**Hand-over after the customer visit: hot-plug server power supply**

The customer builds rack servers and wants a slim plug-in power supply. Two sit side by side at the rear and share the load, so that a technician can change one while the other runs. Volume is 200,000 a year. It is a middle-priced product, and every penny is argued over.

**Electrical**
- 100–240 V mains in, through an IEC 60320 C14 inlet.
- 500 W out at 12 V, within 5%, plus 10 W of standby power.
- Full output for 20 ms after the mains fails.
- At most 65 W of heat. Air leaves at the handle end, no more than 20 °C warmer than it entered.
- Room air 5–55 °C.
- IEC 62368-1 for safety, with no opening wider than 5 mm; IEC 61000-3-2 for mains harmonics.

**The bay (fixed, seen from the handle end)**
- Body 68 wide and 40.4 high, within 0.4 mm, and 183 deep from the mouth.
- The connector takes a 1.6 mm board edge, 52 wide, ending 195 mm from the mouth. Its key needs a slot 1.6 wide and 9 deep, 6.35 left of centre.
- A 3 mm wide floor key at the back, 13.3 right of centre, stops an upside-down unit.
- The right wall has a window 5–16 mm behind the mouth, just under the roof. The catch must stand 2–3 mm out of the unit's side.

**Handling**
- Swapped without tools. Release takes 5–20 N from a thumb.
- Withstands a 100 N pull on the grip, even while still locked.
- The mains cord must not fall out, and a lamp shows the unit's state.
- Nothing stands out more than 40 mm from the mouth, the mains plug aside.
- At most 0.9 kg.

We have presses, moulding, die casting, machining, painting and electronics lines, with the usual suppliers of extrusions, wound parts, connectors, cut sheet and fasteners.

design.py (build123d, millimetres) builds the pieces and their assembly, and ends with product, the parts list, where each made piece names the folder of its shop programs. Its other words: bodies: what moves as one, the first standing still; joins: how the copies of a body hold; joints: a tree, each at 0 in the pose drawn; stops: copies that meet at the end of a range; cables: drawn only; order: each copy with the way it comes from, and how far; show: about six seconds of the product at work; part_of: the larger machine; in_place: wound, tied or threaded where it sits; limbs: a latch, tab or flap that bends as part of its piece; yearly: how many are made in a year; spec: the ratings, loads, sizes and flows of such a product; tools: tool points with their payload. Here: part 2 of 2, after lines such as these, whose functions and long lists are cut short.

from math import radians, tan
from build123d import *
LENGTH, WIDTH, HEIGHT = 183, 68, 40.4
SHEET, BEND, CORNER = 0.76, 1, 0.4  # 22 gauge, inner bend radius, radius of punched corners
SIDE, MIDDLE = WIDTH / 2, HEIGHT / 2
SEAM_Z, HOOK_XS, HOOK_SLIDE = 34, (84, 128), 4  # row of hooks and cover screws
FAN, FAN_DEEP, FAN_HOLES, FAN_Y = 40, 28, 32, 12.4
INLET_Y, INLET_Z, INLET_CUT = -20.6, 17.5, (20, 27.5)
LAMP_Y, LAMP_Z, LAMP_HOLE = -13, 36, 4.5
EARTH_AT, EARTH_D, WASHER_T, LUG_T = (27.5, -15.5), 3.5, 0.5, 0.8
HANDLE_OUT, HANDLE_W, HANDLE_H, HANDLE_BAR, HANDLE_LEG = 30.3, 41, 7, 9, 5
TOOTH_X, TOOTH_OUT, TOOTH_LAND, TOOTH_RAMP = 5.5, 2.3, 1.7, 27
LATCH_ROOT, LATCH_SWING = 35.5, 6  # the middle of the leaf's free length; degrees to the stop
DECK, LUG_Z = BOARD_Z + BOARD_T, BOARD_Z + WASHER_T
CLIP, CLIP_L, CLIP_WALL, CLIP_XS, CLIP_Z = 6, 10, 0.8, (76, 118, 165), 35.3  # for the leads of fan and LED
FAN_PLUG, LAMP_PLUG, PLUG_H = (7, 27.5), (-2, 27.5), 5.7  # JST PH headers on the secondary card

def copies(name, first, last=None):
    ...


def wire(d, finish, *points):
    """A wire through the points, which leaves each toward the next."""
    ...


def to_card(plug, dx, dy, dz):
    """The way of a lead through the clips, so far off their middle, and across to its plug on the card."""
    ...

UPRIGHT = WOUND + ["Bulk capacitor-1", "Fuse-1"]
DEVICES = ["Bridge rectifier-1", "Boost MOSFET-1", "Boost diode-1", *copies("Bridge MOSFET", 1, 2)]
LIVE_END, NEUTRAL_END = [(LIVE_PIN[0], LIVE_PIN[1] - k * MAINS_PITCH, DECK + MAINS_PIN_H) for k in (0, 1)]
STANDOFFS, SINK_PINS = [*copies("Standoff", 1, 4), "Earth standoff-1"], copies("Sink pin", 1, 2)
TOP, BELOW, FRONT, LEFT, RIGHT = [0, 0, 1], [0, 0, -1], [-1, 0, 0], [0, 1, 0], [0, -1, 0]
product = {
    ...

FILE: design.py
    # Live, neutral, earth; then the leads of fan and LED, in sleeves for mains voltage. Inlet and LED are soldered and sleeved on the bench;
    # in the case their leads are only plugged in. The plugs are left out, and the fan's four leads are one
    "cables": [
        wire(2.2, "brown plastic", (23, INLET_Y - 2, INLET_Z - 7), (28, -21.5, 12), (31, -14, 22), (35, LIVE_END[1], 27), (*LIVE_END[:2], 23), LIVE_END),
        wire(2.2, "blue plastic", (23, INLET_Y - 2, INLET_Z + 7), (29, -22, 26), (35, NEUTRAL_END[1], 27), (*NEUTRAL_END[:2], 23), NEUTRAL_END),
        wire(2.2, "#8fb52a plastic", (23, INLET_Y + 2, INLET_Z), (28, -24, 17), (28, -29.5, 11), (EARTH_AT[0], -28.5, LUG_Z + 1.65), (EARTH_AT[0], EARTH_AT[1] - 9, LUG_Z + 1.65)),
        wire(2.4, "black plastic", (SHEET + FAN_DEEP, -6.4, 29), (33, -9, 32), (48, -24, 33), (62, -28.5, CLIP_Z), *to_card(FAN_PLUG, 0, -0.9, 0)),
        *[wire(1.4, finish, (11, LAMP_Y, LAMP_Z + k), (26, -14, LAMP_Z + k), (48, -21, LAMP_Z + k), (62, -26, CLIP_Z + k), *to_card(LAMP_PLUG, k, 1.3, k))
          for k, finish in ((-1, "black plastic"), (1, "red plastic"))],
    ],
    "order": [
        {"put": ["Base-1"]},
        {"put": STANDOFFS, "from": BELOW, "travel": 6},
        {"put": ["Lower film-1"], "from": TOP, "travel": 40},
        {"put": ["Filter film-1"], "path": [[0, 1.5, 0], [0, 0, 40]]},
        {"put": ["Sink film-1"], "path": [[0, -1.5, 0], [0, 0, 40]]},
        {"put": ["Bumper-1", *copies("Gap pad", 1, 3)], "from": TOP, "travel": 40},
        {"group": "front", "steps": [
            {"put": ["Front panel-1"]},
            {"put": ["Inlet-1"], "from": FRONT, "travel": 26},
            {"put": ["Status LED-1"], "from": FRONT, "travel": 15},
            {"put": ["Fan frame-1", "Fan rotor-1"], "from": [1, 0, 0], "travel": 46},
            {"put": ["Handle-1"], "from": FRONT, "travel": 10},
            {"put": copies("Fan screw", 1, 4), "from": FRONT, "travel": 35}]},
        {"put": ["@front"], "from": FRONT, "travel": 75},
        {"put": copies("Case screw", 4, 5), "from": LEFT, "travel": 6},
        {"put": copies("Case screw", 6, 7), "from": RIGHT, "travel": 6},
        {"put": ["Case screw-8"], "from": BELOW, "travel": 6},
        {"put": ["Latch-1", "Thumb tab-1"], "from": TOP, "travel": 25},
        {"put": copies("Rivet", 1, 2), "from": RIGHT, "travel": 6},
        {"group": "power", "steps": [
            {"put": ["Heat sink-1"]},
            {"put": [*SINK_PINS, "Sink thermistor-1"], "from": BELOW, "travel": 8},
            {"put": DEVICES, "from": RIGHT, "travel": 15},  # each device lies on thermal paste
            {"put": copies("Device screw", 1, 5), "from": RIGHT, "travel": 15}]},
        *[{"group": name, "steps": [{"put": [f"{name} card-1"]}, {"put": [f"{name} header-1"], "from": RIGHT, "travel": 6}]} for name in ("Primary", "Secondary")],
        {"group": "converter", "steps": [
            {"put": ["Main board-1"]},
            {"put": UPRIGHT, "from": TOP, "travel": 35},
            *[{"put": [group], "from": TOP, "travel": 35} for group in ("@power", "@Primary", "@Secondary")],
            {"put": ["Silicone bed-1"], "in_place": "poured"}]},
        {"put": ["@converter"], "from": TOP, "travel": 40},
        {"put": copies("Board screw", 1, 4), "from": TOP, "travel": 40},
        *[{"put": [copy], "path": [[0, 0, 8], [0, 2, 0], [0, 0, 32]]} for copy in ("Lock washer-1", "Earth terminal-1")],
        {"put": ["Earth screw-1"], "from": TOP, "travel": 40},
        {"put": copies("Wire clip", 1, 3), "path": [[0, 0.5, 0], [0, 0, 10]]},
        {"group": "lid", "steps": [{"put": ["Cover-1"]}, *[{"put": [copy], "from": BELOW, "travel": 35} for copy in ("Upper film-1", "Bumper-2")]]},
        {"put": ["@lid"], "path": [[HOOK_SLIDE, 0, 0], [0, 0, 36]]},
        {"put": ["Case screw-1"], "from": LEFT, "travel": 6},
        {"put": copies("Case screw", 2, 3), "from": RIGHT, "travel": 6},
        {"put": ["Label-1"], "from": TOP, "travel": 5},
        {"put": ["Cord strap-1"], "in_place": "wound"},
    ],
    "show": [{"move": {"latch": LATCH_SWING}, "seconds": 1}, {"move": {"latch": 0}, "seconds": 0.5}, {"light": True, "seconds": 0.5},
             {"move": {"fan": 2880}, "seconds": 4, "steady": True}],
    "spec": {
        "size": [None, WIDTH + TOOTH_OUT, HEIGHT], "grams": 700, "volts": 230, "watts": 500, "ambient": 55,  # it takes 100 to 240 V, and the watts are its output
        "mates": [["Inlet-1", "C14"], ["Fan frame-1", "fan 40"], ["Front panel-1", "fan 40 seat"]],
        "swap": {"pull": FRONT, "grip": "Handle-1", "release": "latch", "tools": False},
        "air": {"in": [1, 0, 0], "watts": 58, "rise": 15},
        "loads": [{"on": "Handle-1", "newtons": 100, "way": FRONT, "at": [-HANDLE_OUT + HANDLE_BAR, FAN_Y, MIDDLE]}],
    },
}
